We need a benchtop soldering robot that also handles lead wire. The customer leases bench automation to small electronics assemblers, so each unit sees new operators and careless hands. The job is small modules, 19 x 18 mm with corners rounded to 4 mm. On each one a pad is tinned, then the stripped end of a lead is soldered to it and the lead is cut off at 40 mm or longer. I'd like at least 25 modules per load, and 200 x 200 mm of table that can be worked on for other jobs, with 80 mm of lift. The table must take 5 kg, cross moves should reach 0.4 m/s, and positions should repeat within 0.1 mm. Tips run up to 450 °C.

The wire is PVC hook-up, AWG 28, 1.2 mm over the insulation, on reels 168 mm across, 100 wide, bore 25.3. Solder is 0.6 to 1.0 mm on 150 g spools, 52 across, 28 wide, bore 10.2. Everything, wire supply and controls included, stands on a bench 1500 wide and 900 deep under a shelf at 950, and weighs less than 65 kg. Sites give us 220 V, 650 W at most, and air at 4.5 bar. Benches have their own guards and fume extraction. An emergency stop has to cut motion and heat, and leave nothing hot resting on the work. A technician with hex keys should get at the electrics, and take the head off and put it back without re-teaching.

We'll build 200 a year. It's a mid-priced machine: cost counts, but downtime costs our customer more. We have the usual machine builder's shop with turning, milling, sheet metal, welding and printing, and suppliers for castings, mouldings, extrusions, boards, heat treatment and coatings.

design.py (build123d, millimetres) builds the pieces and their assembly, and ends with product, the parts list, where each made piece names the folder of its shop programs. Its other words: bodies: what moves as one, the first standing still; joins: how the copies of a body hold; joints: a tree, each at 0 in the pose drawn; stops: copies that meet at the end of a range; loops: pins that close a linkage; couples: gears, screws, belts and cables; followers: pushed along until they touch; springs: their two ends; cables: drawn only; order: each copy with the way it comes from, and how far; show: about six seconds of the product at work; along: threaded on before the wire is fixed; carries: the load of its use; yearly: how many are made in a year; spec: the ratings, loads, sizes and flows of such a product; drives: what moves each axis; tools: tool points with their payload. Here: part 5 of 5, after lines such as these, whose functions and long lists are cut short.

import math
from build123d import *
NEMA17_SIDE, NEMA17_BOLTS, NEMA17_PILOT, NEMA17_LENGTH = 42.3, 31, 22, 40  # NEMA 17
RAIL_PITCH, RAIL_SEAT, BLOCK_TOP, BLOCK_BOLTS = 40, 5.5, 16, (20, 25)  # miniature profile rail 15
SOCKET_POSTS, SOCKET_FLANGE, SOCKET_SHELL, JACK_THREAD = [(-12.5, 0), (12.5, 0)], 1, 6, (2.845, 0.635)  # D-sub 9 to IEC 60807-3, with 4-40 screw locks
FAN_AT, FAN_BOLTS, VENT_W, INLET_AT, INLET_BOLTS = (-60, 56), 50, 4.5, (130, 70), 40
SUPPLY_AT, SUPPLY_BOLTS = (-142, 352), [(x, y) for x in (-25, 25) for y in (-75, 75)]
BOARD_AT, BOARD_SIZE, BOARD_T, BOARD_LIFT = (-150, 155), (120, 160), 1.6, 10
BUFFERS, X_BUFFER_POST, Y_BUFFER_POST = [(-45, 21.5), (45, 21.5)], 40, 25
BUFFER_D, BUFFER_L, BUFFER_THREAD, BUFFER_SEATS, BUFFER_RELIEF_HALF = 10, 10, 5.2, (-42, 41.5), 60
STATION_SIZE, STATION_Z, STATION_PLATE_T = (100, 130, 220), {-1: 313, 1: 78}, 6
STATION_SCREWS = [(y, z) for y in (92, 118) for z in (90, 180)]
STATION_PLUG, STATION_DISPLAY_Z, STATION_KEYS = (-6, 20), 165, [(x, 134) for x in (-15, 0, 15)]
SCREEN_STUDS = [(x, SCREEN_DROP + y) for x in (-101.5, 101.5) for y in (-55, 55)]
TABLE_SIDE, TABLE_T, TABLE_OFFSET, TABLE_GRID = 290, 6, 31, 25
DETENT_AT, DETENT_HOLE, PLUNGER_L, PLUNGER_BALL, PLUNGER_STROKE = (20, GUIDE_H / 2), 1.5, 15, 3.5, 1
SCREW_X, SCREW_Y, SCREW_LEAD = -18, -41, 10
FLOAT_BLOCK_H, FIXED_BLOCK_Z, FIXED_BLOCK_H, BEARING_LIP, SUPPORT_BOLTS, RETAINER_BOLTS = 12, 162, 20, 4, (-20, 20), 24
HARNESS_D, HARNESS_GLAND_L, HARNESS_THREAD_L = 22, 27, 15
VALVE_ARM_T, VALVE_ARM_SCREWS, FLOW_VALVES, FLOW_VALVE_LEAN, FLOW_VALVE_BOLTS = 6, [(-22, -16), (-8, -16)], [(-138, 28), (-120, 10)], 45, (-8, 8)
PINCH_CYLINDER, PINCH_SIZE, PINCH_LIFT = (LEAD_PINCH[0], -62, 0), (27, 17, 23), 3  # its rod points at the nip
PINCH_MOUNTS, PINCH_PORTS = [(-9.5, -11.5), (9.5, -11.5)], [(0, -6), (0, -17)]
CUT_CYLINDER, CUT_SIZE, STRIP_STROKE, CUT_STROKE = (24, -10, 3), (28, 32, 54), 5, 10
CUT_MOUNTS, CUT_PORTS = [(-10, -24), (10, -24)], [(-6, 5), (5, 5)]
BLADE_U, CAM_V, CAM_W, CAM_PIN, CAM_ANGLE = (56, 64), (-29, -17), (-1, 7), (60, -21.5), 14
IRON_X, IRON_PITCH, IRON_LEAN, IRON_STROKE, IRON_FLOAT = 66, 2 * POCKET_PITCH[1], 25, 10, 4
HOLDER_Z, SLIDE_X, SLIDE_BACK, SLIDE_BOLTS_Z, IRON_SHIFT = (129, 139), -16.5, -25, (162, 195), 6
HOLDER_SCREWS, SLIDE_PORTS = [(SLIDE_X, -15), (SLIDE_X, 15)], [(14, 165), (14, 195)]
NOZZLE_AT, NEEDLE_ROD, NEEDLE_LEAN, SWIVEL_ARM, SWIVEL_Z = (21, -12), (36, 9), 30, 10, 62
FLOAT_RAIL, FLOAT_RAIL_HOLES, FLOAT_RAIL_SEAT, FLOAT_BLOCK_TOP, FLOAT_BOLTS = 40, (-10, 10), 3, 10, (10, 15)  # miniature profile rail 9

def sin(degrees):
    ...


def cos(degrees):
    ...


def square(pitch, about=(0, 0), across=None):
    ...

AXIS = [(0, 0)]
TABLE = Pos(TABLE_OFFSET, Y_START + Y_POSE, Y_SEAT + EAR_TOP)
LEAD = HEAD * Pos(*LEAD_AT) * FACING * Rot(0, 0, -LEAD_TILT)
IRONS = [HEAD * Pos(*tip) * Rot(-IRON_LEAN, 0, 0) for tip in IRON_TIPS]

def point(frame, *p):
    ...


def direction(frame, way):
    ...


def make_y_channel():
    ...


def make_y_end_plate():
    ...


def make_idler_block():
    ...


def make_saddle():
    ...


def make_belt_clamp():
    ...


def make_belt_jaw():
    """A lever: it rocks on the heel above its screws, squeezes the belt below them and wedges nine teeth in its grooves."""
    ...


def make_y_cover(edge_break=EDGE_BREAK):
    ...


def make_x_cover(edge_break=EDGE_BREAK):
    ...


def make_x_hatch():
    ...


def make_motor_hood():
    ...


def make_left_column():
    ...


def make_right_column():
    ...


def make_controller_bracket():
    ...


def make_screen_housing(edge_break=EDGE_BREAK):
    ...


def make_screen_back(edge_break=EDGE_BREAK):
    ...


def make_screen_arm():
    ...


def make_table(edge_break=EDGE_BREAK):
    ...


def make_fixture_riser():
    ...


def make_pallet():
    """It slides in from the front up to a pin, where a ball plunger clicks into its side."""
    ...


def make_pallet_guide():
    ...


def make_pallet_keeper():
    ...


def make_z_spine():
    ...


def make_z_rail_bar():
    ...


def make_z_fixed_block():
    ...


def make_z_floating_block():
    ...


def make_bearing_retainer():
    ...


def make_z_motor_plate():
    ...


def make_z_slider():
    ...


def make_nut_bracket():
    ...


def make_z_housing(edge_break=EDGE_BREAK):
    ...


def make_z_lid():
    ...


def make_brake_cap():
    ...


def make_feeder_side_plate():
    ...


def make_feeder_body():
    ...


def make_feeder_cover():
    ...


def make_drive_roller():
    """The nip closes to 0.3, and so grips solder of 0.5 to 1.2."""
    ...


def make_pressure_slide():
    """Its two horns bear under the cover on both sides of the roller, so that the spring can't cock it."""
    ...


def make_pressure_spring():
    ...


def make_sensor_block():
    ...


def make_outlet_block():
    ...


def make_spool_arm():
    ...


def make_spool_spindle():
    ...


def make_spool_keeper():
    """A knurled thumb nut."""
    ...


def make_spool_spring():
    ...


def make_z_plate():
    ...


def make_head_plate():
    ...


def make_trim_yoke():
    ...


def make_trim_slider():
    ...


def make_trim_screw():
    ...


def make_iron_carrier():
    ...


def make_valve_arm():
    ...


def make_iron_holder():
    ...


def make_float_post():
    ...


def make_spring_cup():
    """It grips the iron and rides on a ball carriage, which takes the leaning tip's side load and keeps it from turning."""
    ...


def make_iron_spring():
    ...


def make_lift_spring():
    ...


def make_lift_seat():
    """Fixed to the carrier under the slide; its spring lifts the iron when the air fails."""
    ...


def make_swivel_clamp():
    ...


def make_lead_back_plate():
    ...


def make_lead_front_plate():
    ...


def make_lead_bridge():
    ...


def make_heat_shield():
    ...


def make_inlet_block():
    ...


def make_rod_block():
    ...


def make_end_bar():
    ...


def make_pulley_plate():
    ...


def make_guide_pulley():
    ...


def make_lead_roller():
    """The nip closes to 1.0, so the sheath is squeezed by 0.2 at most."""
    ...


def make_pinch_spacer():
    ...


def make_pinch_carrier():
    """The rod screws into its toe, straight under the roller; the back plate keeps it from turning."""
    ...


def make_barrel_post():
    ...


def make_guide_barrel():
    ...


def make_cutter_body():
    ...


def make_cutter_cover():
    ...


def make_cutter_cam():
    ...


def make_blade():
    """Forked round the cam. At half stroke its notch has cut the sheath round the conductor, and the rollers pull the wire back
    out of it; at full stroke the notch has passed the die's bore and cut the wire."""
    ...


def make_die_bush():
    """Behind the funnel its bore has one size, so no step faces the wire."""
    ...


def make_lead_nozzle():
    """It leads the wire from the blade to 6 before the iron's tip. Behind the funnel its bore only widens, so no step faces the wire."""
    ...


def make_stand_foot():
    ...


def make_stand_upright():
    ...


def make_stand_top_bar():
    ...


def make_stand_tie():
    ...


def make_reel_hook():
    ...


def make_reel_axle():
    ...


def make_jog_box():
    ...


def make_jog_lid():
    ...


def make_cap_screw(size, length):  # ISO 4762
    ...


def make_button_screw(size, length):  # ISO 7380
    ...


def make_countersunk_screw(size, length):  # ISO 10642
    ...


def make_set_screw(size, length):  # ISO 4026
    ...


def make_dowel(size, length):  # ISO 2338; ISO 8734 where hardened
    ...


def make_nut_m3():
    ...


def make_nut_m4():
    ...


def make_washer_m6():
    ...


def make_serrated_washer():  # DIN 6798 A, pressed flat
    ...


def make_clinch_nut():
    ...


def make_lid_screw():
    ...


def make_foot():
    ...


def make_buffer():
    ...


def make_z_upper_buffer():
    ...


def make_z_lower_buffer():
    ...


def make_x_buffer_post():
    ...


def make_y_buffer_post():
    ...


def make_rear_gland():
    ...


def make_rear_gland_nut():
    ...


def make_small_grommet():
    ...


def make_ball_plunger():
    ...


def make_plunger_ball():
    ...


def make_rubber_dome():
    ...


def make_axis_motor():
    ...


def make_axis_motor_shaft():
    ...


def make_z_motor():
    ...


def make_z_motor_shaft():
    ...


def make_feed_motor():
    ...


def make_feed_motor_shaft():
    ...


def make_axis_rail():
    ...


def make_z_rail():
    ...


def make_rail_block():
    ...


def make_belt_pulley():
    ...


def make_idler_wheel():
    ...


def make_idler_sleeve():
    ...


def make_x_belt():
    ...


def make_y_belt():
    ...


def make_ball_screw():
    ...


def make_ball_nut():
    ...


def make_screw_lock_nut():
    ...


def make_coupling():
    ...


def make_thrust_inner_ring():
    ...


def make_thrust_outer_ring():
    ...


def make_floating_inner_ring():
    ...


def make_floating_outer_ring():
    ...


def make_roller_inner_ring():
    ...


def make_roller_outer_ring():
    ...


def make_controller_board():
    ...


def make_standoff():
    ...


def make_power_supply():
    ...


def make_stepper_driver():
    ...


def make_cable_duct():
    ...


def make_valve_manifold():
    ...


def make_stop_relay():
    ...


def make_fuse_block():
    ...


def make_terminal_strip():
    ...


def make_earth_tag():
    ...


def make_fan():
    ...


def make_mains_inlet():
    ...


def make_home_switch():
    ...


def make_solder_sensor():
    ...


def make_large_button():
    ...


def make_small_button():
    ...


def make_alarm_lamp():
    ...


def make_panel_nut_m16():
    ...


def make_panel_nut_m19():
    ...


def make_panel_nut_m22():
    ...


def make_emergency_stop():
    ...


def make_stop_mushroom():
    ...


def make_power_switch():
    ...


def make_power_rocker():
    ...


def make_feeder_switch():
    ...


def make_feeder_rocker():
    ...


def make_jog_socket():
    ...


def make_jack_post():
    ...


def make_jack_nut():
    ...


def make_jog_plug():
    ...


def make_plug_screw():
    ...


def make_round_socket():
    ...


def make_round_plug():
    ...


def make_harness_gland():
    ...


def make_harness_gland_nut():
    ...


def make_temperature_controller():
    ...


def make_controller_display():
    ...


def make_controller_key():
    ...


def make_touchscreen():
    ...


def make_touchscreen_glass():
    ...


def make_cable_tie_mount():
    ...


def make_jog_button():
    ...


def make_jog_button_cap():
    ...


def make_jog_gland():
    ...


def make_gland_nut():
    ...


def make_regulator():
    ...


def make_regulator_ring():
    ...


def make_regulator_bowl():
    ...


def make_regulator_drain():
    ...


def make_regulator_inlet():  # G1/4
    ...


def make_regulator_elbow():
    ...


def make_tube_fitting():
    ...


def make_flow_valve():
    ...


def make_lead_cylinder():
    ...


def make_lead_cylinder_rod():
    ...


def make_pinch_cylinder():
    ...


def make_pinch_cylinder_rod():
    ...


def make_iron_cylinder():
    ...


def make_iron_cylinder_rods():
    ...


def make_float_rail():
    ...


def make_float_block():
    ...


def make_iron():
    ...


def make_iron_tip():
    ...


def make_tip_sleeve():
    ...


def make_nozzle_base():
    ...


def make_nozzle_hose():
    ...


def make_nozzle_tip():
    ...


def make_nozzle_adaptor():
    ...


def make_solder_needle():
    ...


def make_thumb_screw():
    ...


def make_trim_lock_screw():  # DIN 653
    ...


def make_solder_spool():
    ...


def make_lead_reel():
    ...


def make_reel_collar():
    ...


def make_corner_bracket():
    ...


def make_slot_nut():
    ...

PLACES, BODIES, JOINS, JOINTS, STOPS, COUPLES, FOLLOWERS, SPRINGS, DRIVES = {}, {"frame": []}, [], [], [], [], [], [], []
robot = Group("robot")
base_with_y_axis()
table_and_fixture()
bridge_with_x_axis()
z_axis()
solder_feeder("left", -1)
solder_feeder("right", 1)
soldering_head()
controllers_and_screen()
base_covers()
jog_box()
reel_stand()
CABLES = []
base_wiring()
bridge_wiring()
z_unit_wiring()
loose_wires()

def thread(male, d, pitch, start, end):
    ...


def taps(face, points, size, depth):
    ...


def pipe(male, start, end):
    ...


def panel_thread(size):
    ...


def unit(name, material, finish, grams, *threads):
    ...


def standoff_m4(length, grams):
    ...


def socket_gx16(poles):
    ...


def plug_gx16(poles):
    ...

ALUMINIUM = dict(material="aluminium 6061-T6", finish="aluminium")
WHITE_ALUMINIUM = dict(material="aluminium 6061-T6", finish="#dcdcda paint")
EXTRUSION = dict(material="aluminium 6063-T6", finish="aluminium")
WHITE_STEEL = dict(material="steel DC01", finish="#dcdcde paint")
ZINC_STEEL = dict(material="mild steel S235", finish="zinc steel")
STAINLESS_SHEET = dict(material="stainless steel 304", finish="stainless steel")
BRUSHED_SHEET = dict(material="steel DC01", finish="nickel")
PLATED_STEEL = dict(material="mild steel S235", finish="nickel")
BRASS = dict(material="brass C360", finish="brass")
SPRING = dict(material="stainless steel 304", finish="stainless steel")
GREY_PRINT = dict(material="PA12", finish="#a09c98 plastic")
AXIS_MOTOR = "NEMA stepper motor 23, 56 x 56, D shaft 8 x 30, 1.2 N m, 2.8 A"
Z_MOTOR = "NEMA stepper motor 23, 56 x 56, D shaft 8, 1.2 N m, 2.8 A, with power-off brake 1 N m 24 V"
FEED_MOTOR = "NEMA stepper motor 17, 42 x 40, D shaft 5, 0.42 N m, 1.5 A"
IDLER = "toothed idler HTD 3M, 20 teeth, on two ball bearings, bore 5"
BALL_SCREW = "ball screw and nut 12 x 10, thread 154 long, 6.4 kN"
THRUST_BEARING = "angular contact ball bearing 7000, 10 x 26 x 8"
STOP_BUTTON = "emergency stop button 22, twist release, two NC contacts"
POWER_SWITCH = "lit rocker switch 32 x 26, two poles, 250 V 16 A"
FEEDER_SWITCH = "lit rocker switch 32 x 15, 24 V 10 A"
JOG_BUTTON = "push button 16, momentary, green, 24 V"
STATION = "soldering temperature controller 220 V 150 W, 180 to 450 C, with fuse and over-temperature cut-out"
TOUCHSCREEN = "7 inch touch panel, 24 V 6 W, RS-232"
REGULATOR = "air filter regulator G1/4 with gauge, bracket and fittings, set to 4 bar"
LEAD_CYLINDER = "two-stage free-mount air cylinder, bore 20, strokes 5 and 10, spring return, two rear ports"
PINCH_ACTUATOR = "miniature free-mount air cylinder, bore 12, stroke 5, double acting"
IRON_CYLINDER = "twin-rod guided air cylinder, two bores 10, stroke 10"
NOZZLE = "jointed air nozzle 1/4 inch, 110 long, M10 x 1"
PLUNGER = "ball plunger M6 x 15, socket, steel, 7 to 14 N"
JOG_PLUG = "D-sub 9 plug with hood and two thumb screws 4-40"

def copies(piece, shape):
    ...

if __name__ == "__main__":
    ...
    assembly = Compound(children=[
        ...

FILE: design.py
        *copies("Y channel", make_y_channel()),  # Y channel
        *copies("Y end plate", make_y_end_plate()),  # Y end plate
        *copies("Idler block", make_idler_block()),  # Idler block
        *copies("Saddle", make_saddle()),  # Saddle
        *copies("Belt clamp", make_belt_clamp()),  # Belt clamp
        *copies("Belt jaw", make_belt_jaw()),  # Belt jaw
        *copies("Y cover", make_y_cover()),  # Y cover
        *copies("X cover", make_x_cover()),  # X cover
        *copies("X hatch", make_x_hatch()),  # X hatch
        *copies("Motor hood", make_motor_hood()),  # Motor hood
        *copies("Left column", make_left_column()),  # Left column
        *copies("Right column", make_right_column()),  # Right column
        *copies("Controller bracket", make_controller_bracket()),  # Controller bracket
        *copies("Screen housing", make_screen_housing()),  # Screen housing
        *copies("Screen back", make_screen_back()),  # Screen back
        *copies("Screen arm", make_screen_arm()),  # Screen arm
        *copies("Table", make_table()),  # Table
        *copies("Fixture riser", make_fixture_riser()),  # Fixture riser
        *copies("Pallet", make_pallet()),  # Pallet
        *copies("Pallet guide", make_pallet_guide()),  # Pallet guide
        *copies("Pallet keeper", make_pallet_keeper()),  # Pallet keeper
        *copies("Z spine", make_z_spine()),  # Z spine
        *copies("Z rail bar", make_z_rail_bar()),  # Z rail bar
        *copies("Z fixed block", make_z_fixed_block()),  # Z fixed block
        *copies("Z floating block", make_z_floating_block()),  # Z floating block
        *copies("Bearing retainer", make_bearing_retainer()),  # Bearing retainer
        *copies("Z motor plate", make_z_motor_plate()),  # Z motor plate
        *copies("Z slider", make_z_slider()),  # Z slider
        *copies("Nut bracket", make_nut_bracket()),  # Nut bracket
        *copies("Z housing", make_z_housing()),  # Z housing
        *copies("Z lid", make_z_lid()),  # Z lid
        *copies("Brake cap", make_brake_cap()),  # Brake cap
        *copies("Feeder side plate", make_feeder_side_plate()),  # Feeder side plate
        *copies("Feeder body", make_feeder_body()),  # Feeder body
        *copies("Feeder cover", make_feeder_cover()),  # Feeder cover
        *copies("Drive roller", make_drive_roller()),  # Drive roller
        *copies("Pressure slide", make_pressure_slide()),  # Pressure slide
        *copies("Pressure spring", make_pressure_spring()),  # Pressure spring
        *copies("Sensor block", make_sensor_block()),  # Sensor block
        *copies("Outlet block", make_outlet_block()),  # Outlet block
        *copies("Spool arm", make_spool_arm()),  # Spool arm
        *copies("Spool spindle", make_spool_spindle()),  # Spool spindle
        *copies("Spool keeper", make_spool_keeper()),  # Spool keeper
        *copies("Spool spring", make_spool_spring()),  # Spool spring
        *copies("Z plate", make_z_plate()),  # Z plate
        *copies("Head plate", make_head_plate()),  # Head plate
        *copies("Trim yoke", make_trim_yoke()),  # Trim yoke
        *copies("Trim slider", make_trim_slider()),  # Trim slider
        *copies("Trim screw", make_trim_screw()),  # Trim screw
        *copies("Iron carrier", make_iron_carrier()),  # Iron carrier
        *copies("Valve arm", make_valve_arm()),  # Valve arm
        *copies("Iron holder", make_iron_holder()),  # Iron holder
        *copies("Float post", make_float_post()),  # Float post
        *copies("Spring cup", make_spring_cup()),  # Spring cup
        *copies("Iron spring", make_iron_spring()),  # Iron spring
        *copies("Lift spring", make_lift_spring()),  # Lift spring
        *copies("Lift seat", make_lift_seat()),  # Lift seat
        *copies("Swivel clamp", make_swivel_clamp()),  # Swivel clamp
        *copies("Lead back plate", make_lead_back_plate()),  # Lead back plate
        *copies("Lead front plate", make_lead_front_plate()),  # Lead front plate
        *copies("Lead bridge", make_lead_bridge()),  # Lead bridge
        *copies("Heat shield", make_heat_shield()),  # Heat shield
        *copies("Inlet block", make_inlet_block()),  # Inlet block
        *copies("Rod block", make_rod_block()),  # Rod block
        *copies("End bar", make_end_bar()),  # End bar
        *copies("Pulley plate", make_pulley_plate()),  # Pulley plate
        *copies("Guide pulley", make_guide_pulley()),  # Guide pulley
        *copies("Lead roller", make_lead_roller()),  # Lead roller
        *copies("Pinch spacer", make_pinch_spacer()),  # Pinch spacer
        *copies("Pinch carrier", make_pinch_carrier()),  # Pinch carrier
        *copies("Barrel post", make_barrel_post()),  # Barrel post
        *copies("Guide barrel", make_guide_barrel()),  # Guide barrel
        *copies("Cutter body", make_cutter_body()),  # Cutter body
        *copies("Cutter cover", make_cutter_cover()),  # Cutter cover
        *copies("Cutter cam", make_cutter_cam()),  # Cutter cam
        *copies("Blade", make_blade()),  # Blade
        *copies("Die bush", make_die_bush()),  # Die bush
        *copies("Lead nozzle", make_lead_nozzle()),  # Lead nozzle
        *copies("Stand foot", make_stand_foot()),  # Stand foot
        *copies("Stand upright", make_stand_upright()),  # Stand upright
        *copies("Stand top bar", make_stand_top_bar()),  # Stand top bar
        *copies("Stand tie", make_stand_tie()),  # Stand tie
        *copies("Reel hook", make_reel_hook()),  # Reel hook
        *copies("Reel axle", make_reel_axle()),  # Reel axle
        *copies("Jog box", make_jog_box()),  # Jog box
        *copies("Jog lid", make_jog_lid()),  # Jog lid
        *copies("Nut M3", make_nut_m3()),  # Nut M3
        *copies("Nut M4", make_nut_m4()),  # Nut M4
        *copies("Washer M6", make_washer_m6()),  # Washer M6
        *copies("Serrated washer", make_serrated_washer()),  # Serrated washer
        *copies("Clinch nut", make_clinch_nut()),  # Clinch nut
        *copies("Lid screw", make_lid_screw()),  # Lid screw
        *copies("Foot", make_foot()),  # Foot
        *copies("Buffer", make_buffer()),  # Buffer
        *copies("Z upper buffer", make_z_upper_buffer()),  # Z upper buffer
        *copies("Z lower buffer", make_z_lower_buffer()),  # Z lower buffer
        *copies("X buffer post", make_x_buffer_post()),  # X buffer post
        *copies("Y buffer post", make_y_buffer_post()),  # Y buffer post
        *copies("Rear gland", make_rear_gland()),  # Rear gland
        *copies("Rear gland nut", make_rear_gland_nut()),  # Rear gland nut
        *copies("Small grommet", make_small_grommet()),  # Small grommet
        *copies("Ball plunger", make_ball_plunger()),  # Ball plunger
        *copies("Plunger ball", make_plunger_ball()),  # Plunger ball
        *copies("Rubber dome", make_rubber_dome()),  # Rubber dome
        *copies("Axis motor", make_axis_motor()),  # Axis motor
        *copies("Axis motor shaft", make_axis_motor_shaft()),  # Axis motor shaft
        *copies("Z motor", make_z_motor()),  # Z motor
        *copies("Z motor shaft", make_z_motor_shaft()),  # Z motor shaft
        *copies("Feed motor", make_feed_motor()),  # Feed motor
        *copies("Feed motor shaft", make_feed_motor_shaft()),  # Feed motor shaft
        *copies("Axis rail", make_axis_rail()),  # Axis rail
        *copies("Z rail", make_z_rail()),  # Z rail
        *copies("Rail block", make_rail_block()),  # Rail block
        *copies("Belt pulley", make_belt_pulley()),  # Belt pulley
        *copies("Idler wheel", make_idler_wheel()),  # Idler wheel
        *copies("Idler sleeve", make_idler_sleeve()),  # Idler sleeve
        *copies("X belt", make_x_belt()),  # X belt
        *copies("Y belt", make_y_belt()),  # Y belt
        *copies("Ball screw", make_ball_screw()),  # Ball screw
        *copies("Ball nut", make_ball_nut()),  # Ball nut
        *copies("Screw lock nut", make_screw_lock_nut()),  # Screw lock nut
        *copies("Coupling", make_coupling()),  # Coupling
        *copies("Thrust inner ring", make_thrust_inner_ring()),  # Thrust inner ring
        *copies("Thrust outer ring", make_thrust_outer_ring()),  # Thrust outer ring
        *copies("Floating inner ring", make_floating_inner_ring()),  # Floating inner ring
        *copies("Floating outer ring", make_floating_outer_ring()),  # Floating outer ring
        *copies("Roller inner ring", make_roller_inner_ring()),  # Roller inner ring
        *copies("Roller outer ring", make_roller_outer_ring()),  # Roller outer ring
        *copies("Controller board", make_controller_board()),  # Controller board
        *copies("Standoff", make_standoff()),  # Standoff
        *copies("Power supply", make_power_supply()),  # Power supply
        *copies("Stepper driver", make_stepper_driver()),  # Stepper driver
        *copies("Cable duct", make_cable_duct()),  # Cable duct
        *copies("Valve manifold", make_valve_manifold()),  # Valve manifold
        *copies("Stop relay", make_stop_relay()),  # Stop relay
        *copies("Fuse block", make_fuse_block()),  # Fuse block
        *copies("Terminal strip", make_terminal_strip()),  # Terminal strip
        *copies("Earth tag", make_earth_tag()),  # Earth tag
        *copies("Fan", make_fan()),  # Fan
        *copies("Mains inlet", make_mains_inlet()),  # Mains inlet
        *copies("Home switch", make_home_switch()),  # Home switch
        *copies("Solder sensor", make_solder_sensor()),  # Solder sensor
        *copies("Large button", make_large_button()),  # Large button
        *copies("Small button", make_small_button()),  # Small button
        *copies("Alarm lamp", make_alarm_lamp()),  # Alarm lamp
        *copies("Panel nut M16", make_panel_nut_m16()),  # Panel nut M16
        *copies("Panel nut M19", make_panel_nut_m19()),  # Panel nut M19

        *copies("Panel nut M22", make_panel_nut_m22()),  # Panel nut M22
        *copies("Emergency stop", make_emergency_stop()),  # Emergency stop
        *copies("Stop mushroom", make_stop_mushroom()),  # Stop mushroom
        *copies("Power switch", make_power_switch()),  # Power switch
        *copies("Power rocker", make_power_rocker()),  # Power rocker
        *copies("Feeder switch", make_feeder_switch()),  # Feeder switch
        *copies("Feeder rocker", make_feeder_rocker()),  # Feeder rocker
        *copies("Jog socket", make_jog_socket()),  # Jog socket
        *copies("Jack post", make_jack_post()),  # Jack post
        *copies("Jack nut", make_jack_nut()),  # Jack nut
        *copies("Jog plug", make_jog_plug()),  # Jog plug
        *copies("Plug screw", make_plug_screw()),  # Plug screw
        *copies("Round socket", make_round_socket()),  # Round socket
        *copies("Round plug", make_round_plug()),  # Round plug
        *copies("Round socket 5 poles", make_round_socket()),  # Round socket 5 poles
        *copies("Round plug 5 poles", make_round_plug()),  # Round plug 5 poles
        *copies("Round socket 4 poles", make_round_socket()),  # Round socket 4 poles
        *copies("Round plug 4 poles", make_round_plug()),  # Round plug 4 poles
        *copies("Harness gland", make_harness_gland()),  # Harness gland
        *copies("Harness gland nut", make_harness_gland_nut()),  # Harness gland nut
        *copies("Temperature controller", make_temperature_controller()),  # Temperature controller
        *copies("Controller display", make_controller_display()),  # Controller display
        *copies("Controller key", make_controller_key()),  # Controller key
        *copies("Touchscreen", make_touchscreen()),  # Touchscreen
        *copies("Touchscreen glass", make_touchscreen_glass()),  # Touchscreen glass
        *copies("Cable tie mount", make_cable_tie_mount()),  # Cable tie mount
        *copies("Jog button", make_jog_button()),  # Jog button
        *copies("Jog button cap", make_jog_button_cap()),  # Jog button cap
        *copies("Jog gland", make_jog_gland()),  # Jog gland
        *copies("Gland nut", make_gland_nut()),  # Gland nut
        *copies("Regulator", make_regulator()),  # Regulator
        *copies("Regulator ring", make_regulator_ring()),  # Regulator ring
        *copies("Regulator bowl", make_regulator_bowl()),  # Regulator bowl
        *copies("Regulator drain", make_regulator_drain()),  # Regulator drain
        *copies("Regulator inlet", make_regulator_inlet()),  # Regulator inlet
        *copies("Regulator elbow", make_regulator_elbow()),  # Regulator elbow
        *copies("Tube fitting", make_tube_fitting()),  # Tube fitting
        *copies("Flow valve", make_flow_valve()),  # Flow valve
        *copies("Lead cylinder", make_lead_cylinder()),  # Lead cylinder
        *copies("Lead cylinder rod", make_lead_cylinder_rod()),  # Lead cylinder rod
        *copies("Pinch cylinder", make_pinch_cylinder()),  # Pinch cylinder
        *copies("Pinch cylinder rod", make_pinch_cylinder_rod()),  # Pinch cylinder rod
        *copies("Iron cylinder", make_iron_cylinder()),  # Iron cylinder
        *copies("Iron cylinder rods", make_iron_cylinder_rods()),  # Iron cylinder rods
        *copies("Float rail", make_float_rail()),  # Float rail
        *copies("Float block", make_float_block()),  # Float block
        *copies("Iron", make_iron()),  # Iron
        *copies("Iron tip", make_iron_tip()),  # Iron tip
        *copies("Tip sleeve", make_tip_sleeve()),  # Tip sleeve
        *copies("Nozzle base", make_nozzle_base()),  # Nozzle base
        *copies("Nozzle hose", make_nozzle_hose()),  # Nozzle hose
        *copies("Nozzle tip", make_nozzle_tip()),  # Nozzle tip
        *copies("Nozzle adaptor", make_nozzle_adaptor()),  # Nozzle adaptor
        *copies("Solder needle", make_solder_needle()),  # Solder needle
        *copies("Thumb screw", make_thumb_screw()),  # Thumb screw
        *copies("Trim lock screw", make_trim_lock_screw()),  # Trim lock screw
        *copies("Solder spool", make_solder_spool()),  # Solder spool
        *copies("Lead reel", make_lead_reel()),  # Lead reel
        *copies("Reel collar", make_reel_collar()),  # Reel collar
        *copies("Corner bracket", make_corner_bracket()),  # Corner bracket
        *copies("Slot nut", make_slot_nut()),  # Slot nut
        *copies("Button screw M3x6", make_button_screw(3, 6)),  # Button screw M3x6
        *copies("Button screw M3x8", make_button_screw(3, 8)),  # Button screw M3x8
        *copies("Button screw M4x8", make_button_screw(4, 8)),  # Button screw M4x8
        *copies("Button screw M4x10", make_button_screw(4, 10)),  # Button screw M4x10
        *copies("Button screw M4x12", make_button_screw(4, 12)),  # Button screw M4x12
        *copies("Button screw M4x20", make_button_screw(4, 20)),  # Button screw M4x20
        *copies("Button screw M5x25", make_button_screw(5, 25)),  # Button screw M5x25
        *copies("Cap screw M3x8", make_cap_screw(3, 8)),  # Cap screw M3x8
        *copies("Cap screw M3x10", make_cap_screw(3, 10)),  # Cap screw M3x10
        *copies("Cap screw M3x12", make_cap_screw(3, 12)),  # Cap screw M3x12
        *copies("Cap screw M3x20", make_cap_screw(3, 20)),  # Cap screw M3x20
        *copies("Cap screw M4x10", make_cap_screw(4, 10)),  # Cap screw M4x10
        *copies("Cap screw M4x12", make_cap_screw(4, 12)),  # Cap screw M4x12
        *copies("Cap screw M4x16", make_cap_screw(4, 16)),  # Cap screw M4x16
        *copies("Cap screw M4x20", make_cap_screw(4, 20)),  # Cap screw M4x20
        *copies("Cap screw M4x25", make_cap_screw(4, 25)),  # Cap screw M4x25
        *copies("Cap screw M4x30", make_cap_screw(4, 30)),  # Cap screw M4x30
        *copies("Cap screw M5x10", make_cap_screw(5, 10)),  # Cap screw M5x10
        *copies("Cap screw M5x12", make_cap_screw(5, 12)),  # Cap screw M5x12
        *copies("Cap screw M5x16", make_cap_screw(5, 16)),  # Cap screw M5x16
        *copies("Cap screw M5x25", make_cap_screw(5, 25)),  # Cap screw M5x25
        *copies("Cap screw M5x35", make_cap_screw(5, 35)),  # Cap screw M5x35
        *copies("Cap screw M6x16", make_cap_screw(6, 16)),  # Cap screw M6x16
        *copies("Cap screw M6x20", make_cap_screw(6, 20)),  # Cap screw M6x20
        *copies("Cap screw M6x30", make_cap_screw(6, 30)),  # Cap screw M6x30
        *copies("Countersunk screw M3x8", make_countersunk_screw(3, 8)),  # Countersunk screw M3x8
        *copies("Countersunk screw M5x16", make_countersunk_screw(5, 16)),  # Countersunk screw M5x16
        *copies("Dowel 3x20", make_dowel(3, 20)),  # Dowel 3x20
        *copies("Dowel 4x16", make_dowel(4, 16)),  # Dowel 4x16
        *copies("Dowel 5x20", make_dowel(5, 20)),  # Dowel 5x20
        *copies("Dowel 5x60", make_dowel(5, 60)),  # Dowel 5x60
        *copies("Dowel 5x90", make_dowel(5, 90)),  # Dowel 5x90
        *copies("Dowel 6x60", make_dowel(6, 60)),  # Dowel 6x60
        *copies("Hardened dowel 4x16", make_dowel(4, 16)),  # Hardened dowel 4x16
        *copies("Set screw M3x4", make_set_screw(3, 4)),  # Set screw M3x4
        *copies("Set screw M4x5", make_set_screw(4, 5)),  # Set screw M4x5
        *copies("Set screw M5x16", make_set_screw(5, 16)),  # Set screw M5x16
        *copies("Set screw M6x6", make_set_screw(6, 6)),  # Set screw M6x6
    ])

product = {
    "name": "Benchtop gantry soldering robot with lead-wire head",
    "yearly": 200,
    "pieces": {
        "Base plate": dict(folder="base_plate", **ALUMINIUM),
        "Hood": dict(folder="hood", **WHITE_STEEL),
        "Rear cover": dict(folder="rear_cover", **WHITE_STEEL),
        "Hood ledge": dict(folder="hood_ledge", **ALUMINIUM),
        "Rear panel": dict(folder="rear_panel", **WHITE_STEEL),
        "Y pedestal": dict(folder="y_pedestal", **ALUMINIUM),
        "X channel": dict(folder="x_channel", **EXTRUSION),
        "Y channel": dict(folder="y_channel", **EXTRUSION),
        "Y end plate": dict(folder="y_end_plate", **WHITE_ALUMINIUM),
        "Idler block": dict(folder="idler_block", **ZINC_STEEL),
        "Saddle": dict(folder="saddle", **ALUMINIUM),
        "Belt clamp": dict(folder="belt_clamp", **ALUMINIUM),
        "Belt jaw": dict(folder="belt_jaw", **ALUMINIUM),
        "Y cover": dict(folder="y_cover", **WHITE_STEEL),
        "X cover": dict(folder="x_cover", **WHITE_STEEL),
        "X hatch": dict(folder="x_hatch", **WHITE_STEEL),
        "Motor hood": dict(folder="motor_hood", **WHITE_STEEL),
        "Left column": dict(folder="left_column", **WHITE_ALUMINIUM),
        "Right column": dict(folder="right_column", **WHITE_ALUMINIUM),
        "Controller bracket": dict(folder="controller_bracket", **ALUMINIUM),
        "Screen housing": dict(folder="screen_housing", **WHITE_STEEL),
        "Screen back": dict(folder="screen_back", **WHITE_STEEL),
        "Screen arm": dict(folder="screen_arm", material="mild steel S235", finish="#dcdcde paint"),
        "Table": dict(folder="table", **ALUMINIUM),
        "Fixture riser": dict(folder="fixture_riser", **ALUMINIUM),
        "Pallet": dict(folder="pallet", **ALUMINIUM),
        "Pallet guide": dict(folder="pallet_guide", material="phenolic laminate", finish="#7a2a20 plastic"),
        "Pallet keeper": dict(folder="pallet_keeper", **STAINLESS_SHEET),
        "Z spine": dict(folder="z_spine", **ALUMINIUM),
        "Z rail bar": dict(folder="z_rail_bar", **ALUMINIUM),
        "Z fixed block": dict(folder="z_fixed_block", **ALUMINIUM),
        "Z floating block": dict(folder="z_floating_block", **ALUMINIUM),
        "Bearing retainer": dict(folder="bearing_retainer", **STAINLESS_SHEET),
        "Z motor plate": dict(folder="z_motor_plate", **ALUMINIUM),
        "Z slider": dict(folder="z_slider", **ALUMINIUM),
        "Nut bracket": dict(folder="nut_bracket", **ALUMINIUM),
        "Z housing": dict(folder="z_housing", **WHITE_STEEL),
        "Z lid": dict(folder="z_lid", **WHITE_ALUMINIUM),
        "Brake cap": dict(folder="brake_cap", **ALUMINIUM),
        "Feeder side plate": dict(folder="feeder_side_plate", **ALUMINIUM),
        "Feeder body": dict(folder="feeder_body", **ALUMINIUM),
        "Feeder cover": dict(folder="feeder_cover", **BRUSHED_SHEET),
        "Drive roller": dict(folder="drive_roller", material="stainless steel 303", finish="stainless steel"),
        "Pressure slide": dict(folder="pressure_slide", **BRASS),
        "Pressure spring": dict(folder="pressure_spring", **SPRING),
        "Sensor block": dict(folder="sensor_block", **ALUMINIUM),
        "Outlet block": dict(folder="outlet_block", **ALUMINIUM),
        "Spool arm": dict(folder="spool_arm", **PLATED_STEEL),
        "Spool spindle": dict(folder="spool_spindle", **ALUMINIUM),
        "Spool keeper": dict(folder="spool_keeper", **ALUMINIUM),
        "Spool spring": dict(folder="spool_spring", **SPRING),
        "Z plate": dict(folder="z_plate", **ALUMINIUM),
        "Head plate": dict(folder="head_plate", **ALUMINIUM),
        "Trim yoke": dict(folder="trim_yoke", **ALUMINIUM),
        "Trim slider": dict(folder="trim_slider", **ALUMINIUM),
        "Trim screw": dict(folder="trim_screw", material="stainless steel 303", finish="stainless steel", threads=[thread(True, 6, 1, (0, 0, 12), (0, 0, 43))]),
        "Iron carrier": dict(folder="iron_carrier", **ALUMINIUM),
        "Valve arm": dict(folder="valve_arm", **ALUMINIUM),
        "Iron holder": dict(folder="iron_holder", **ALUMINIUM),
        "Float post": dict(folder="float_post", **ALUMINIUM),
        "Spring cup": dict(folder="spring_cup", **BRASS),
        "Iron spring": dict(folder="iron_spring", **SPRING),
        "Lift spring": dict(folder="lift_spring", **SPRING),
        "Lift seat": dict(folder="lift_seat", **ALUMINIUM),
        "Swivel clamp": dict(folder="swivel_clamp", **ALUMINIUM),
        "Lead back plate": dict(folder="lead_back_plate", material="aluminium 6061-T6", finish="grey anodised aluminium"),
        "Lead front plate": dict(folder="lead_front_plate", **ALUMINIUM),
        "Lead bridge": dict(folder="lead_bridge", **ALUMINIUM),
        "Heat shield": dict(folder="heat_shield", **ALUMINIUM),
        "Inlet block": dict(folder="inlet_block", **ALUMINIUM),
        "Rod block": dict(folder="rod_block", **ALUMINIUM),
        "End bar": dict(folder="end_bar", **ALUMINIUM),
        "Pulley plate": dict(folder="pulley_plate", **ALUMINIUM),
        "Guide pulley": dict(folder="guide_pulley", material="aluminium 6061-T6", finish="black anodised aluminium"),
        "Lead roller": dict(folder="lead_roller", material="stainless steel 303", finish="stainless steel"),
        "Pinch spacer": dict(folder="pinch_spacer", **ALUMINIUM),
        "Pinch carrier": dict(folder="pinch_carrier", **BRASS),
        "Barrel post": dict(folder="barrel_post", **ALUMINIUM),
        "Guide barrel": dict(folder="guide_barrel", **ALUMINIUM),
        "Cutter body": dict(folder="cutter_body", **BRASS),
        "Cutter cover": dict(folder="cutter_cover", **STAINLESS_SHEET),
        "Cutter cam": dict(folder="cutter_cam", material="steel C45", finish="blackened steel"),
        "Blade": dict(folder="blade", material="tool steel O1", finish="ground steel"),
        "Die bush": dict(folder="die_bush", material="tool steel O1", finish="ground steel"),
        "Lead nozzle": dict(folder="lead_nozzle", material="stainless steel 303", finish="stainless steel"),
        "Stand foot": dict(folder="stand_foot", **EXTRUSION),
        "Stand upright": dict(folder="stand_upright", **EXTRUSION),
        "Stand top bar": dict(folder="stand_top_bar", **EXTRUSION),
        "Stand tie": dict(folder="stand_tie", **EXTRUSION),
        "Reel hook": dict(folder="reel_hook", **PLATED_STEEL),
        "Reel axle": dict(folder="reel_axle", **ALUMINIUM),
        "Jog box": dict(folder="jog_box", **GREY_PRINT),
        "Jog lid": dict(folder="jog_lid", **GREY_PRINT),
        "Nut M3": dict(bought="ISO4032 M3"),
        "Nut M4": dict(bought="ISO4032 M4"),
        "Washer M6": dict(bought="ISO7089 M6"),
        "Serrated washer": unit("serrated lock washer DIN 6798 A 4.3", "spring steel", "zinc steel", 0.1),
        "Clinch nut": dict(bought="CLINCH M3"),
        "Lid screw": dict(bought="TAPPING 2.9x9.5"),
        "Foot": unit("rubber foot 30 x 12 with stud M6", "rubber", "black rubber", 18, thread(True, 6, 1, (0, 0, 0), (0, 0, 8))),
        "Buffer": unit("polyurethane buffer 10 x 10, 90 Shore A, tapped M4", "polyurethane rubber", "black rubber", 2, thread(False, 4, 0.7, (0, 0, 0), (0, 0, BUFFER_THREAD))),
        "Z upper buffer": unit("polyurethane buffer 8 x 2.5, 90 Shore A", "polyurethane rubber", "black rubber", 0.15),
        "Z lower buffer": unit("polyurethane buffer 10 x 6, 90 Shore A", "polyurethane rubber", "black rubber", 0.6),
        "X buffer post": standoff_m4(X_BUFFER_POST, 13),
        "Y buffer post": standoff_m4(Y_BUFFER_POST, 8),
        "Rear gland": unit("cable gland M25 x 1.5 with an insert for four cables of 3 to 6", "PA6", "black plastic", 18, thread(True, 25, 1.5, (0, 0, 0), (0, 0, -8))),
        "Rear gland nut": unit("lock nut M25 x 1.5", "PA6", "black plastic", 3, thread(False, 25, 1.5, (0, 0, 0), (0, 0, 6))),
        "Small grommet": unit("rubber grommet 16 x 12 x 1.5", "rubber", "black rubber", 1),
        "Ball plunger": unit(PLUNGER, "steel", "blackened steel", 2, thread(True, 6, 1, (0, 0, 0), (0, 0, -PLUNGER_L))),
        "Plunger ball": unit(PLUNGER, "bearing steel", "ground steel", 0.2),
        "Rubber dome": unit("domed rubber plug 32 x 18 for a hole of 20", "rubber", "black rubber", 10),
        "Axis motor": unit(AXIS_MOTOR, "laminated steel", "black paint", 670),
        "Axis motor shaft": unit(AXIS_MOTOR, "stainless steel 303", "ground steel", 30),
        "Z motor": unit(Z_MOTOR, "laminated steel", "black paint", 900),
        "Z motor shaft": unit(Z_MOTOR, "stainless steel 303", "ground steel", 28),
        "Feed motor": unit(FEED_MOTOR, "laminated steel", "black paint", 270, *taps(("+z", 0), square(NEMA17_BOLTS), 3, 4.5)),
        "Feed motor shaft": unit(FEED_MOTOR, "stainless steel 303", "ground steel", 9),
        "Axis rail": unit("profile rail miniature 15, 400 long", "bearing steel", "ground steel", 424),
        "Z rail": unit("profile rail miniature 15, 200 long", "bearing steel", "ground steel", 212),
        "Rail block": unit("ball carriage for profile rail miniature 15, standard, 4.61 kN", "bearing steel", "ground steel", 59, *taps(("+z", BLOCK_TOP), square(BLOCK_BOLTS[0], across=BLOCK_BOLTS[1]), 3, 4)),
        "Belt pulley": unit("timing pulley HTD 3M, 20 teeth, 15 mm belt, bore 8", "aluminium 6061", "aluminium", 14, thread(False, 4, 0.7, (4, 0, -13), (8, 0, -13))),
        "Idler wheel": unit(IDLER, "aluminium 6061", "aluminium", 14),
        "Idler sleeve": unit(IDLER, "bearing steel", "ground steel", 6),
        "X belt": unit("timing belt HTD 3M, 3 mm pitch, 15 wide, endless, 759 long", "rubber", "black rubber", 28),
        "Y belt": unit("timing belt HTD 3M, 3 mm pitch, 15 wide, endless, 807 long", "rubber", "black rubber", 30),
        "Ball screw": unit(BALL_SCREW, "bearing steel", "bright steel", 160, thread(True, 12, SCREW_LEAD, (0, 0, FLOAT_BLOCK_H), (0, 0, FIXED_BLOCK_Z + BEARING_LIP)), thread(True, 10, 1, (0, 0, 184), (0, 0, 196))),
        "Ball nut": unit(BALL_SCREW, "bearing steel", "grey steel", 137, thread(False, 12, SCREW_LEAD, (0, 0, -10), (0, 0, 29))),
        "Screw lock nut": unit("bearing lock nut M10 x 1 with collar", "steel", "blackened steel", 10, thread(False, 10, 1, (0, 0, 4), (0, 0, 12))),
        "Coupling": unit("clamp-type disc coupling 20 x 28, bores 8 and 8", "aluminium 6061", "aluminium", 24),
        "Thrust inner ring": unit(THRUST_BEARING, "bearing steel", "ground steel", 7),
        "Thrust outer ring": unit(THRUST_BEARING, "bearing steel", "ground steel", 12),
        "Floating inner ring": dict(bought="BEARING 608"),
        "Floating outer ring": dict(bought="BEARING 608"),
        "Roller inner ring": dict(bought="BEARING 624"),
        "Roller outer ring": dict(bought="BEARING 624"),
        "Controller board": dict(folder="controller_board", material="FR4", finish="green plastic"),
        "Standoff": unit("hexagon standoff M3 x 10, male and female", "brass", "brass", 2, thread(True, 3, 0.5, (0, 0, 0), (0, 0, -6)), *taps(("+z", BOARD_LIFT), AXIS, 3, 6)),
        "Power supply": unit("enclosed power supply 220 V to 24 V, 350 W, 14.6 A", "aluminium", "aluminium", 760, *taps(("-z", 0), SUPPLY_BOLTS, 4, 5.5)),
        "Stepper driver": unit("microstep driver 20 to 50 V, 4.2 A peak, step and direction", "aluminium", "black paint", 230),
        "Cable duct": unit("slotted cable duct 25 x 30, 300 long", "PVC", "grey plastic", 60),
        "Valve manifold": unit("manifold with six spring-return solenoid valves (two 3/2, three 5/2, one 2/2 with twin outlet) and one interface regulator set to 2 bar, 24 V 2.5 W, exhaust throttles, push-in ports", "aluminium", "aluminium", 680),
        "Stop relay": unit("two-channel safety relay module 24 V with monitored manual reset, four redundant force-guided NO paths 250 V 8 A, one of them set to open 0.2 s late, and one NC", "PC", "#d08a20 plastic", 220),
        "Fuse block": unit("fuse block 32 V with three blade fuses, 7.5 A, 4 A and 1 A", "PA6", "black plastic", 30),
        "Terminal strip": unit("covered terminal strip, six poles, 250 V 20 A", "PA6", "black plastic", 50),
        "Earth tag": unit("ring terminal M4 for the earth wire", "copper", "tin", 1),
        "Fan": unit("fan 60 x 15, 24 V 2 W", "PBT", "black plastic", 45, *taps(("+z", 0), square(FAN_BOLTS), 4, 15)),
        "Mains inlet": unit("IEC C14 inlet with fuse and mains filter, 250 V 6 A", "PA6", "black plastic", 60),
        "Home switch": unit("slotted optical home switch, 5 mm gap, 24 V", "PBT", "black plastic", 4),
        "Solder sensor": unit("optical wire sensor M5, 24 V", "stainless steel", "stainless steel", 6, thread(True, 5, 0.8, (0, 0, 0), (0, 0, -13))),
        "Large button": unit("panel push button 19, momentary, two NO contacts, 24 V", "stainless steel", "chrome", 18, panel_thread(19)),
        "Small button": unit("panel push button 16, momentary, 24 V", "stainless steel", "chrome", 12, panel_thread(16)),
        "Alarm lamp": unit("pilot lamp 19, LED 24 V", "PC", "#451438 plastic", 10, panel_thread(19)),
        "Panel nut M16": unit("panel nut M16 x 1", "brass", "nickel", 3, thread(False, 16, 1, (0, 0, 0), (0, 0, 3))),
        "Panel nut M19": unit("panel nut M19 x 1", "brass", "nickel", 3, thread(False, 19, 1, (0, 0, 0), (0, 0, 3))),
        "Panel nut M22": unit("panel nut M22 x 1", "brass", "nickel", 4, thread(False, 22, 1, (0, 0, 0), (0, 0, 3))),
        "Emergency stop": unit(STOP_BUTTON, "PA6", "#f09a10 plastic", 30, panel_thread(22)),
        "Stop mushroom": unit(STOP_BUTTON, "PA6", "#d81e1e plastic", 10),
        "Power switch": unit(POWER_SWITCH, "PA6", "black plastic", 12),
        "Power rocker": unit(POWER_SWITCH, "PC", "#c01820 plastic", 2),
        "Feeder switch": unit(FEEDER_SWITCH, "PA6", "black plastic", 6),
        "Feeder rocker": unit(FEEDER_SWITCH, "PC", "#c01820 plastic", 1),
        "Jog socket": unit("D-sub 9 panel socket", "steel", "nickel", 7),
        "Jack post": unit("D-sub jack post 4-40", "brass", "nickel", 1, thread(True, *JACK_THREAD, (0, 0, 0), (0, 0, -6.4)), thread(False, *JACK_THREAD, (0, 0, SOCKET_SHELL), (0, 0, 1))),
        "Jack nut": unit("small hexagon nut 4-40", "steel", "nickel", 0.3, thread(False, *JACK_THREAD, (0, 0, 0), (0, 0, 2.4))),
        "Jog plug": unit(JOG_PLUG, "ABS", "#9db4cf plastic", 14),
        "Plug screw": unit(JOG_PLUG, "steel", "nickel", 2, thread(True, *JACK_THREAD, (0, 0, -10), (0, 0, -15))),
        "Round socket": socket_gx16(8),
        "Round plug": plug_gx16(8),
        "Round socket 5 poles": socket_gx16(5),
        "Round plug 5 poles": plug_gx16(5),
        "Round socket 4 poles": socket_gx16(4),
        "Round plug 4 poles": plug_gx16(4),
        "Harness gland": unit("brass cable gland M32 x 1.5, long thread, for a bundle of 15 to 22", "brass", "nickel", 95, thread(True, 32, 1.5, (0, 0, 0), (0, 0, -HARNESS_THREAD_L))),
        "Harness gland nut": unit("lock nut M32 x 1.5", "brass", "nickel", 11, thread(False, 32, 1.5, (0, 0, 0), (0, 0, 4))),
        "Temperature controller": unit(STATION, "steel", "#c4c5bd paint", 2100, *taps(("-x", -STATION_SIZE[0] / 2), STATION_SCREWS, 4, 8), *taps(("+x", STATION_SIZE[0] / 2), STATION_SCREWS, 4, 8), thread(True, 16, 1, (*STATION_PLUG, STATION_SIZE[2]), (*STATION_PLUG, STATION_SIZE[2] + 5))),
        "Controller display": unit(STATION, "PC", "#2f3550 plastic", 4),
        "Controller key": unit(STATION, "ABS", "#14243c plastic", 1),
        "Touchscreen": unit(TOUCHSCREEN, "ABS", "black plastic", 520, *taps(("-z", 0), SCREEN_STUDS, 3, 5.5)),
        "Touchscreen glass": unit(TOUCHSCREEN, "glass", "#68707e plastic", 60),
        "Cable tie mount": unit("screw-on cable tie mount 20 x 20", "PA6", "#b8b2a4 plastic", 1),
        "Jog button": unit(JOG_BUTTON, "PA6", "black plastic", 6, panel_thread(16)),
        "Jog button cap": unit(JOG_BUTTON, "PC", "#16a02c plastic", 1),
        "Jog gland": unit("cable gland M12 x 1.5 for a cable of 6", "PA6", "black plastic", 5, thread(True, 12, 1.5, (0, 0, 0), (0, 0, -8))),
        "Gland nut": unit("lock nut M12 x 1.5", "PA6", "black plastic", 1, thread(False, 12, 1.5, (0, 0, 0), (0, 0, 4))),
        "Regulator": unit(REGULATOR, "aluminium", "black paint", 250, pipe(False, (0, -20, -6), (0, -11, -6)), pipe(False, (0, 20, -3), (0, 11, -3)), thread(False, 32, 1.5, (0, 0, -27), (0, 0, -20))),
        "Regulator ring": unit(REGULATOR, "PA6", "#d02030 plastic", 4),
        "Regulator bowl": unit(REGULATOR, "PC", "#a9b8d0 plastic", 14, thread(True, 32, 1.5, (0, 0, -27), (0, 0, -20)), thread(False, 6, 1, (0, 0, -76), (0, 0, -72))),
        "Regulator drain": unit(REGULATOR, "brass", "brass", 10, thread(True, 6, 1, (0, 0, -76), (0, 0, -70))),
        "Regulator inlet": unit(REGULATOR, "brass", "nickel", 22, pipe(True, (0, 0, 0), (0, 0, -8))),
        "Regulator elbow": unit(REGULATOR, "PBT", "#1c48c0 plastic", 14, pipe(True, (0, 20, -3), (0, 12, -3))),
        "Tube fitting": unit("push-in fitting M5 for a tube of 4", "brass", "nickel", 4, thread(True, 5, 0.8, (0, 0, 0), (0, 0, -4))),
        "Flow valve": unit("in-line flow control valve for a tube of 4", "PBT", "#e4e4dc plastic", 14, *taps(("-z", 0), [(k, 0) for k in FLOW_VALVE_BOLTS], 3, 7)),
        "Lead cylinder": unit(LEAD_CYLINDER, "aluminium", "aluminium", 125, *taps(("+y", CUT_SIZE[1] / 2), CUT_MOUNTS, 5, 8), *taps(("-z", -CUT_SIZE[2]), CUT_PORTS, 5, 5.5)),
        "Lead cylinder rod": unit(LEAD_CYLINDER, "stainless steel", "chrome", 8, thread(True, 5, 0.8, (0, 0, 1), (0, 0, 9))),
        "Pinch cylinder": unit(PINCH_ACTUATOR, "aluminium", "aluminium", 26, *taps(("-y", -PINCH_SIZE[1] / 2), PINCH_MOUNTS, 4, 10), *taps(("+x", PINCH_SIZE[0] / 2), PINCH_PORTS, 5, 5.5)),
        "Pinch cylinder rod": unit(PINCH_ACTUATOR, "stainless steel", "chrome", 5, thread(True, 4, 0.7, (0, 0, 1), (0, 0, 7))),
        "Iron cylinder": unit(IRON_CYLINDER, "aluminium", "aluminium", 85, *taps(("-x", SLIDE_BACK), [(0, z) for z in SLIDE_BOLTS_Z], 4, 8), *taps(("+x", -8), SLIDE_PORTS, 5, 5.5)),
        "Iron cylinder rods": unit(IRON_CYLINDER, "stainless steel", "chrome", 35, *taps(("-z", HOLDER_Z[1]), HOLDER_SCREWS, 4, 10)),
        "Float rail": unit("profile rail miniature 9, 40 long", "bearing steel", "ground steel", 15),
        "Float block": unit("ball carriage for profile rail miniature 9, standard, 1.86 kN", "bearing steel", "ground steel", 16, *taps(("+z", FLOAT_BLOCK_TOP), square(FLOAT_BOLTS[0], across=FLOAT_BOLTS[1]), 3, 3)),
        "Iron": unit("robot soldering iron, high-frequency heater 150 W with thermocouple", "stainless steel", "stainless steel", 95, thread(True, 8, 0.75, (0, 0, 50), (0, 0, 60))),
        "Iron tip": unit("soldering tip, iron-plated copper, 1 mm", "copper", "tin", 6),
        "Tip sleeve": unit("tip sleeve with nut M8 x 0.75", "stainless steel", "#6b5a48 paint", 8, thread(False, 8, 0.75, (0, 0, 50), (0, 0, 58))),
        "Nozzle base": unit(NOZZLE, "acetal", "#f05a14 plastic", 3, thread(True, 10, 1, (0, 0, 8), (0, 0, 18))),
        "Nozzle hose": unit(NOZZLE, "acetal", "#1420c8 plastic", 12),
        "Nozzle tip": unit(NOZZLE, "acetal", "#f05a14 plastic", 2),
        "Nozzle adaptor": unit("brass adaptor M10 x 1 to M5", "brass", "brass", 24, thread(False, 10, 1, (0, 0, 0), (0, 0, 10)), *taps(("+z", 20), AXIS, 5, 10)),
        "Solder needle": unit("solder feed needle, bore 1.5, holder 5", "stainless steel", "stainless steel", 7),
        "Thumb screw": unit("knurled thumb screw DIN 464 M5 x 20", "stainless steel", "chrome", 16, thread(True, 5, 0.8, (0, 0, 0), (0, 0, -20))),
        "Trim lock screw": unit("knurled thumb screw M4 x 12, low, head 16 x 3.5", "steel", "blackened steel", 6.3, thread(True, 4, 0.7, (0, 0, 0), (0, 0, -12))),
        "Solder spool": unit("spool of flux-cored solder wire 1.0, 150 g", "PS", "#0cb45a plastic", 165),
        "Lead reel": unit("reel of PVC hook-up wire UL 1007, AWG 28, 1.2 over the sheath", "PS", "black plastic", 1100),
        "Reel collar": unit("shaft collar 25 x 40 x 12 for a set screw M6", "aluminium 6061", "aluminium", 24, *taps(("-x", -20), AXIS, 6, 7.5)),
        "Corner bracket": unit("die-cast corner bracket 40 x 40 for slot 8", "aluminium A380", "aluminium", 38),
        "Slot nut": unit("slot nut for profile 40, slot 8, M6", "steel", "zinc steel", 7, thread(False, 6, 1, (0, 0, 2), (0, 0, -4))),
        "Button screw M3x6": dict(bought="ISO7380 M3x6"),
        "Button screw M3x8": dict(bought="ISO7380 M3x8"),
        "Button screw M4x8": dict(bought="ISO7380 M4x8"),
        "Button screw M4x10": dict(bought="ISO7380 M4x10"),
        "Button screw M4x12": dict(bought="ISO7380 M4x12"),
        "Button screw M4x20": dict(bought="ISO7380 M4x20"),
        "Button screw M5x25": dict(bought="ISO7380 M5x25"),
        "Cap screw M3x8": dict(bought="ISO4762 M3x8", finish="blackened steel"),
        "Cap screw M3x10": dict(bought="ISO4762 M3x10", finish="blackened steel"),
        "Cap screw M3x12": dict(bought="ISO4762 M3x12", finish="blackened steel"),
        "Cap screw M3x20": dict(bought="ISO4762 M3x20", finish="blackened steel"),
        "Cap screw M4x10": dict(bought="ISO4762 M4x10", finish="blackened steel"),
        "Cap screw M4x12": dict(bought="ISO4762 M4x12", finish="blackened steel"),
        "Cap screw M4x16": dict(bought="ISO4762 M4x16", finish="blackened steel"),
        "Cap screw M4x20": dict(bought="ISO4762 M4x20", finish="blackened steel"),
        "Cap screw M4x25": dict(bought="ISO4762 M4x25", finish="blackened steel"),
        "Cap screw M4x30": dict(bought="ISO4762 M4x30", finish="blackened steel"),
        "Cap screw M5x10": dict(bought="ISO4762 M5x10", finish="blackened steel"),
        "Cap screw M5x12": dict(bought="ISO4762 M5x12", finish="blackened steel"),
        "Cap screw M5x16": dict(bought="ISO4762 M5x16", finish="blackened steel"),
        "Cap screw M5x25": dict(bought="ISO4762 M5x25", finish="blackened steel"),
        "Cap screw M5x35": dict(bought="ISO4762 M5x35", finish="blackened steel"),
        "Cap screw M6x16": dict(bought="ISO4762 M6x16", finish="blackened steel"),
        "Cap screw M6x20": dict(bought="ISO4762 M6x20", finish="blackened steel"),
        "Cap screw M6x30": dict(bought="ISO4762 M6x30", finish="blackened steel"),
        "Countersunk screw M3x8": dict(bought="ISO10642 M3x8"),
        "Countersunk screw M5x16": dict(bought="ISO10642 M5x16"),
        "Dowel 3x20": dict(bought="ISO2338 3x20"),
        "Dowel 4x16": dict(bought="ISO2338 4x16"),
        "Dowel 5x20": dict(bought="ISO2338 5x20"),
        "Dowel 5x60": dict(bought="ISO2338 5x60"),
        "Dowel 5x90": dict(bought="ISO2338 5x90"),
        "Dowel 6x60": dict(bought="ISO2338 6x60"),
        "Hardened dowel 4x16": unit("hardened dowel pin 4 m6 x 16, steel, ISO 8734", "hardened steel, 60 HRC", "ground steel", 1.6),
        "Set screw M3x4": dict(bought="ISO4026 M3x4", finish="blackened steel"),
        "Set screw M4x5": dict(bought="ISO4026 M4x5", finish="blackened steel"),
        "Set screw M5x16": dict(bought="ISO4026 M5x16", finish="blackened steel"),
        "Set screw M6x6": dict(bought="ISO4026 M6x6", finish="blackened steel"),
    },
    "bodies": BODIES,
    "joins": JOINS,
    "joints": JOINTS,
    "stops": STOPS,
    "couples": COUPLES,
    "followers": FOLLOWERS,
    "loops": [{"between": ["cutter", "blade"], "type": "slot", "at": point(LEAD, *CAM_PIN, CUT_CYLINDER[2]), "axis": direction(LEAD, "+z"), "along": direction(LEAD, (cos(CAM_ANGLE), sin(CAM_ANGLE), 0))}],
    "springs": SPRINGS,
    "drives": DRIVES,
    # The head is Z's whole payload, and is among the pieces; the irons carry nothing more.
    "tools": [{"on": "Iron tip-1", "at": point(IRONS[0], 0, 0, 0), "payload_kg": 0}, {"on": "Table-1", "at": point(TABLE, -TABLE_OFFSET, 0, TABLE_T), "payload_kg": 5}],
    # Rails
    #   220 V, 3 A: inlet with a 6 A fuse and filter, two-pole power switch, terminal strip; on to the supply and, through path 4 of the stop relay,
    #     to both temperature controllers (3 x 0.75 mm2). Earth has screws of its own in the base plate, the hood, the rear cover and the rear panel.
    #   24 V axis drives, 5 A: the supply's 14.6 A, a 7.5 A fuse, path 1 of the stop relay, which opens 0.2 s late, drivers 1 to 3 (2 x 1.5 mm2).
    #   24 V feed drives, 3 A: a 4 A fuse, path 2, drivers 4 to 6 (2 x 1.5 mm2).
    #   24 V stop circuit, 0.1 A: a 1 A fuse, the stop relay, its two channels through the stop button, its reset input.
    #   24 V control, 1.5 A: the board's 2 A fuse; fan, lamp, sensors and touchscreen.
    #   24 V switched, 0.8 A of that: out at the board's plug "stop", through path 3 and back; all six valves and the Z brake.
    #   5 V, 0.25 A: the board's converter; processor and the drivers' opto-couplers.
    # Motors: each driver is set to its motor's current (4.2 A peak at most) and takes step and direction from its own plug on the board
    #   Y 2.8 A: driver 1, inside the base.  X 2.8 A: driver 2, behind the right column.  Z 2.8 A: driver 3, harness (4 x 0.5 mm2 each).
    #   Left solder, right solder and lead feed, 1.5 A each: drivers 4, 5 and 6, harness, a GX16 plug each.
    # Outputs: Z brake (both leads at plug "head", harness), six valves (plug "valves": strip, cut, pinch, two iron slides, blow),
    #   alarm lamp (plug "lamp"), fan (plug "fan").
    # Inputs: home switches (plugs "x home", "y home", "head"), four solder sensors ("head"), panel buttons (one plug each), jog box ("jog").
    # Plugs that fit each other's sockets have one pin-out. JST PH: buttons 2 poles, home switches 3, drivers 4, screen 5, valves 7, jog 9, head 10.
    #   JST XH: lamp and fan 2, stop 4.  JST VH: supply 2.  GX16: lead motor 4, irons 5, feeders 8.
    # Emergency stop: either contact drops the stop relay, which cuts the feed drivers, the valves, the brake and both heaters at once, and the axis drivers
    #   0.2 s later, whatever the processor does. In that time the board brakes X and Y.
    #   The brake closes. The valves spring back: the cutter is vented and opens, the pinch opens, and the irons rise; the air stays on to hold them up, and without air their springs do.
    #   Releasing the button starts nothing: the relay checks its own contacts and waits for the reset button. Its NC contact tells the board (plug "stop").
    # Irons, 150 W each with thermocouple: from their controllers through the base and the harness to a GX16 plug each.
    "cables": CABLES,
    "order": robot.steps,
    "carries": [{"on": ["Table-1"], "newtons": 50}],
    "show": [
        {"move": {"z axis": 60, "lead feed": 27, "reel": -2}, "seconds": 0.6},
        {"move": {"x axis": 151, "y axis": -45.5, "cutter": STRIP_STROKE}, "seconds": 0.9},
        {"move": {"lead feed": -10}, "seconds": 0.2},
        {"move": {"cutter": 0}, "seconds": 0.2},
        {"move": {"z axis": 19, "lead feed": 330, "reel": -27}, "seconds": 0.6},
        {"move": {"front iron slide": IRON_STROKE, "rear iron slide": IRON_STROKE, "left solder feed": 90, "right solder feed": -90, "left spool": -25, "right spool": -25}, "seconds": 0.5},
        {"move": {"front iron slide": 0, "rear iron slide": 0, "cutter": CUT_STROKE}, "seconds": 0.4},
        {"move": {"z axis": 55, "cutter": 0}, "seconds": 0.4},
        {"move": {"lead feed": 357, "reel": -29}, "seconds": 0.1},
        {"move": {"x axis": 229, "y axis": 79.5, "cutter": STRIP_STROKE}, "seconds": 0.7},
        {"move": {"lead feed": 320}, "seconds": 0.1},
        {"move": {"cutter": 0}, "seconds": 0.2},
        {"move": {"z axis": 19, "lead feed": 660, "reel": -54}, "seconds": 0.6},
        {"move": {"front iron slide": IRON_STROKE, "rear iron slide": IRON_STROKE, "left solder feed": 180, "right solder feed": -180, "left spool": -50, "right spool": -50}, "seconds": 0.5},
        {"move": {"front iron slide": 0, "rear iron slide": 0, "cutter": CUT_STROKE}, "seconds": 0.4},
        {"move": {"z axis": 60, "cutter": 0}, "seconds": 0.4},
        {"move": {"x axis": 0, "y axis": 0}, "seconds": 0.9},
        {"move": {"z axis": 0}, "seconds": 0.5},
    ],
    "spec": {"grams": 56000, "volts": 220, "watts": 650, "hot": {"Iron tip-1": 450, "Iron tip-2": 450},
             "flows": [{"of": "air", "bar": 4, "in": point(IRONS[0], *NOZZLE_AT, HOLDER_Z[1] + 30), "out": point(IRONS[0], *NOZZLE_AT, HOLDER_Z[0] - 89), "bore": 1.5}]},
}
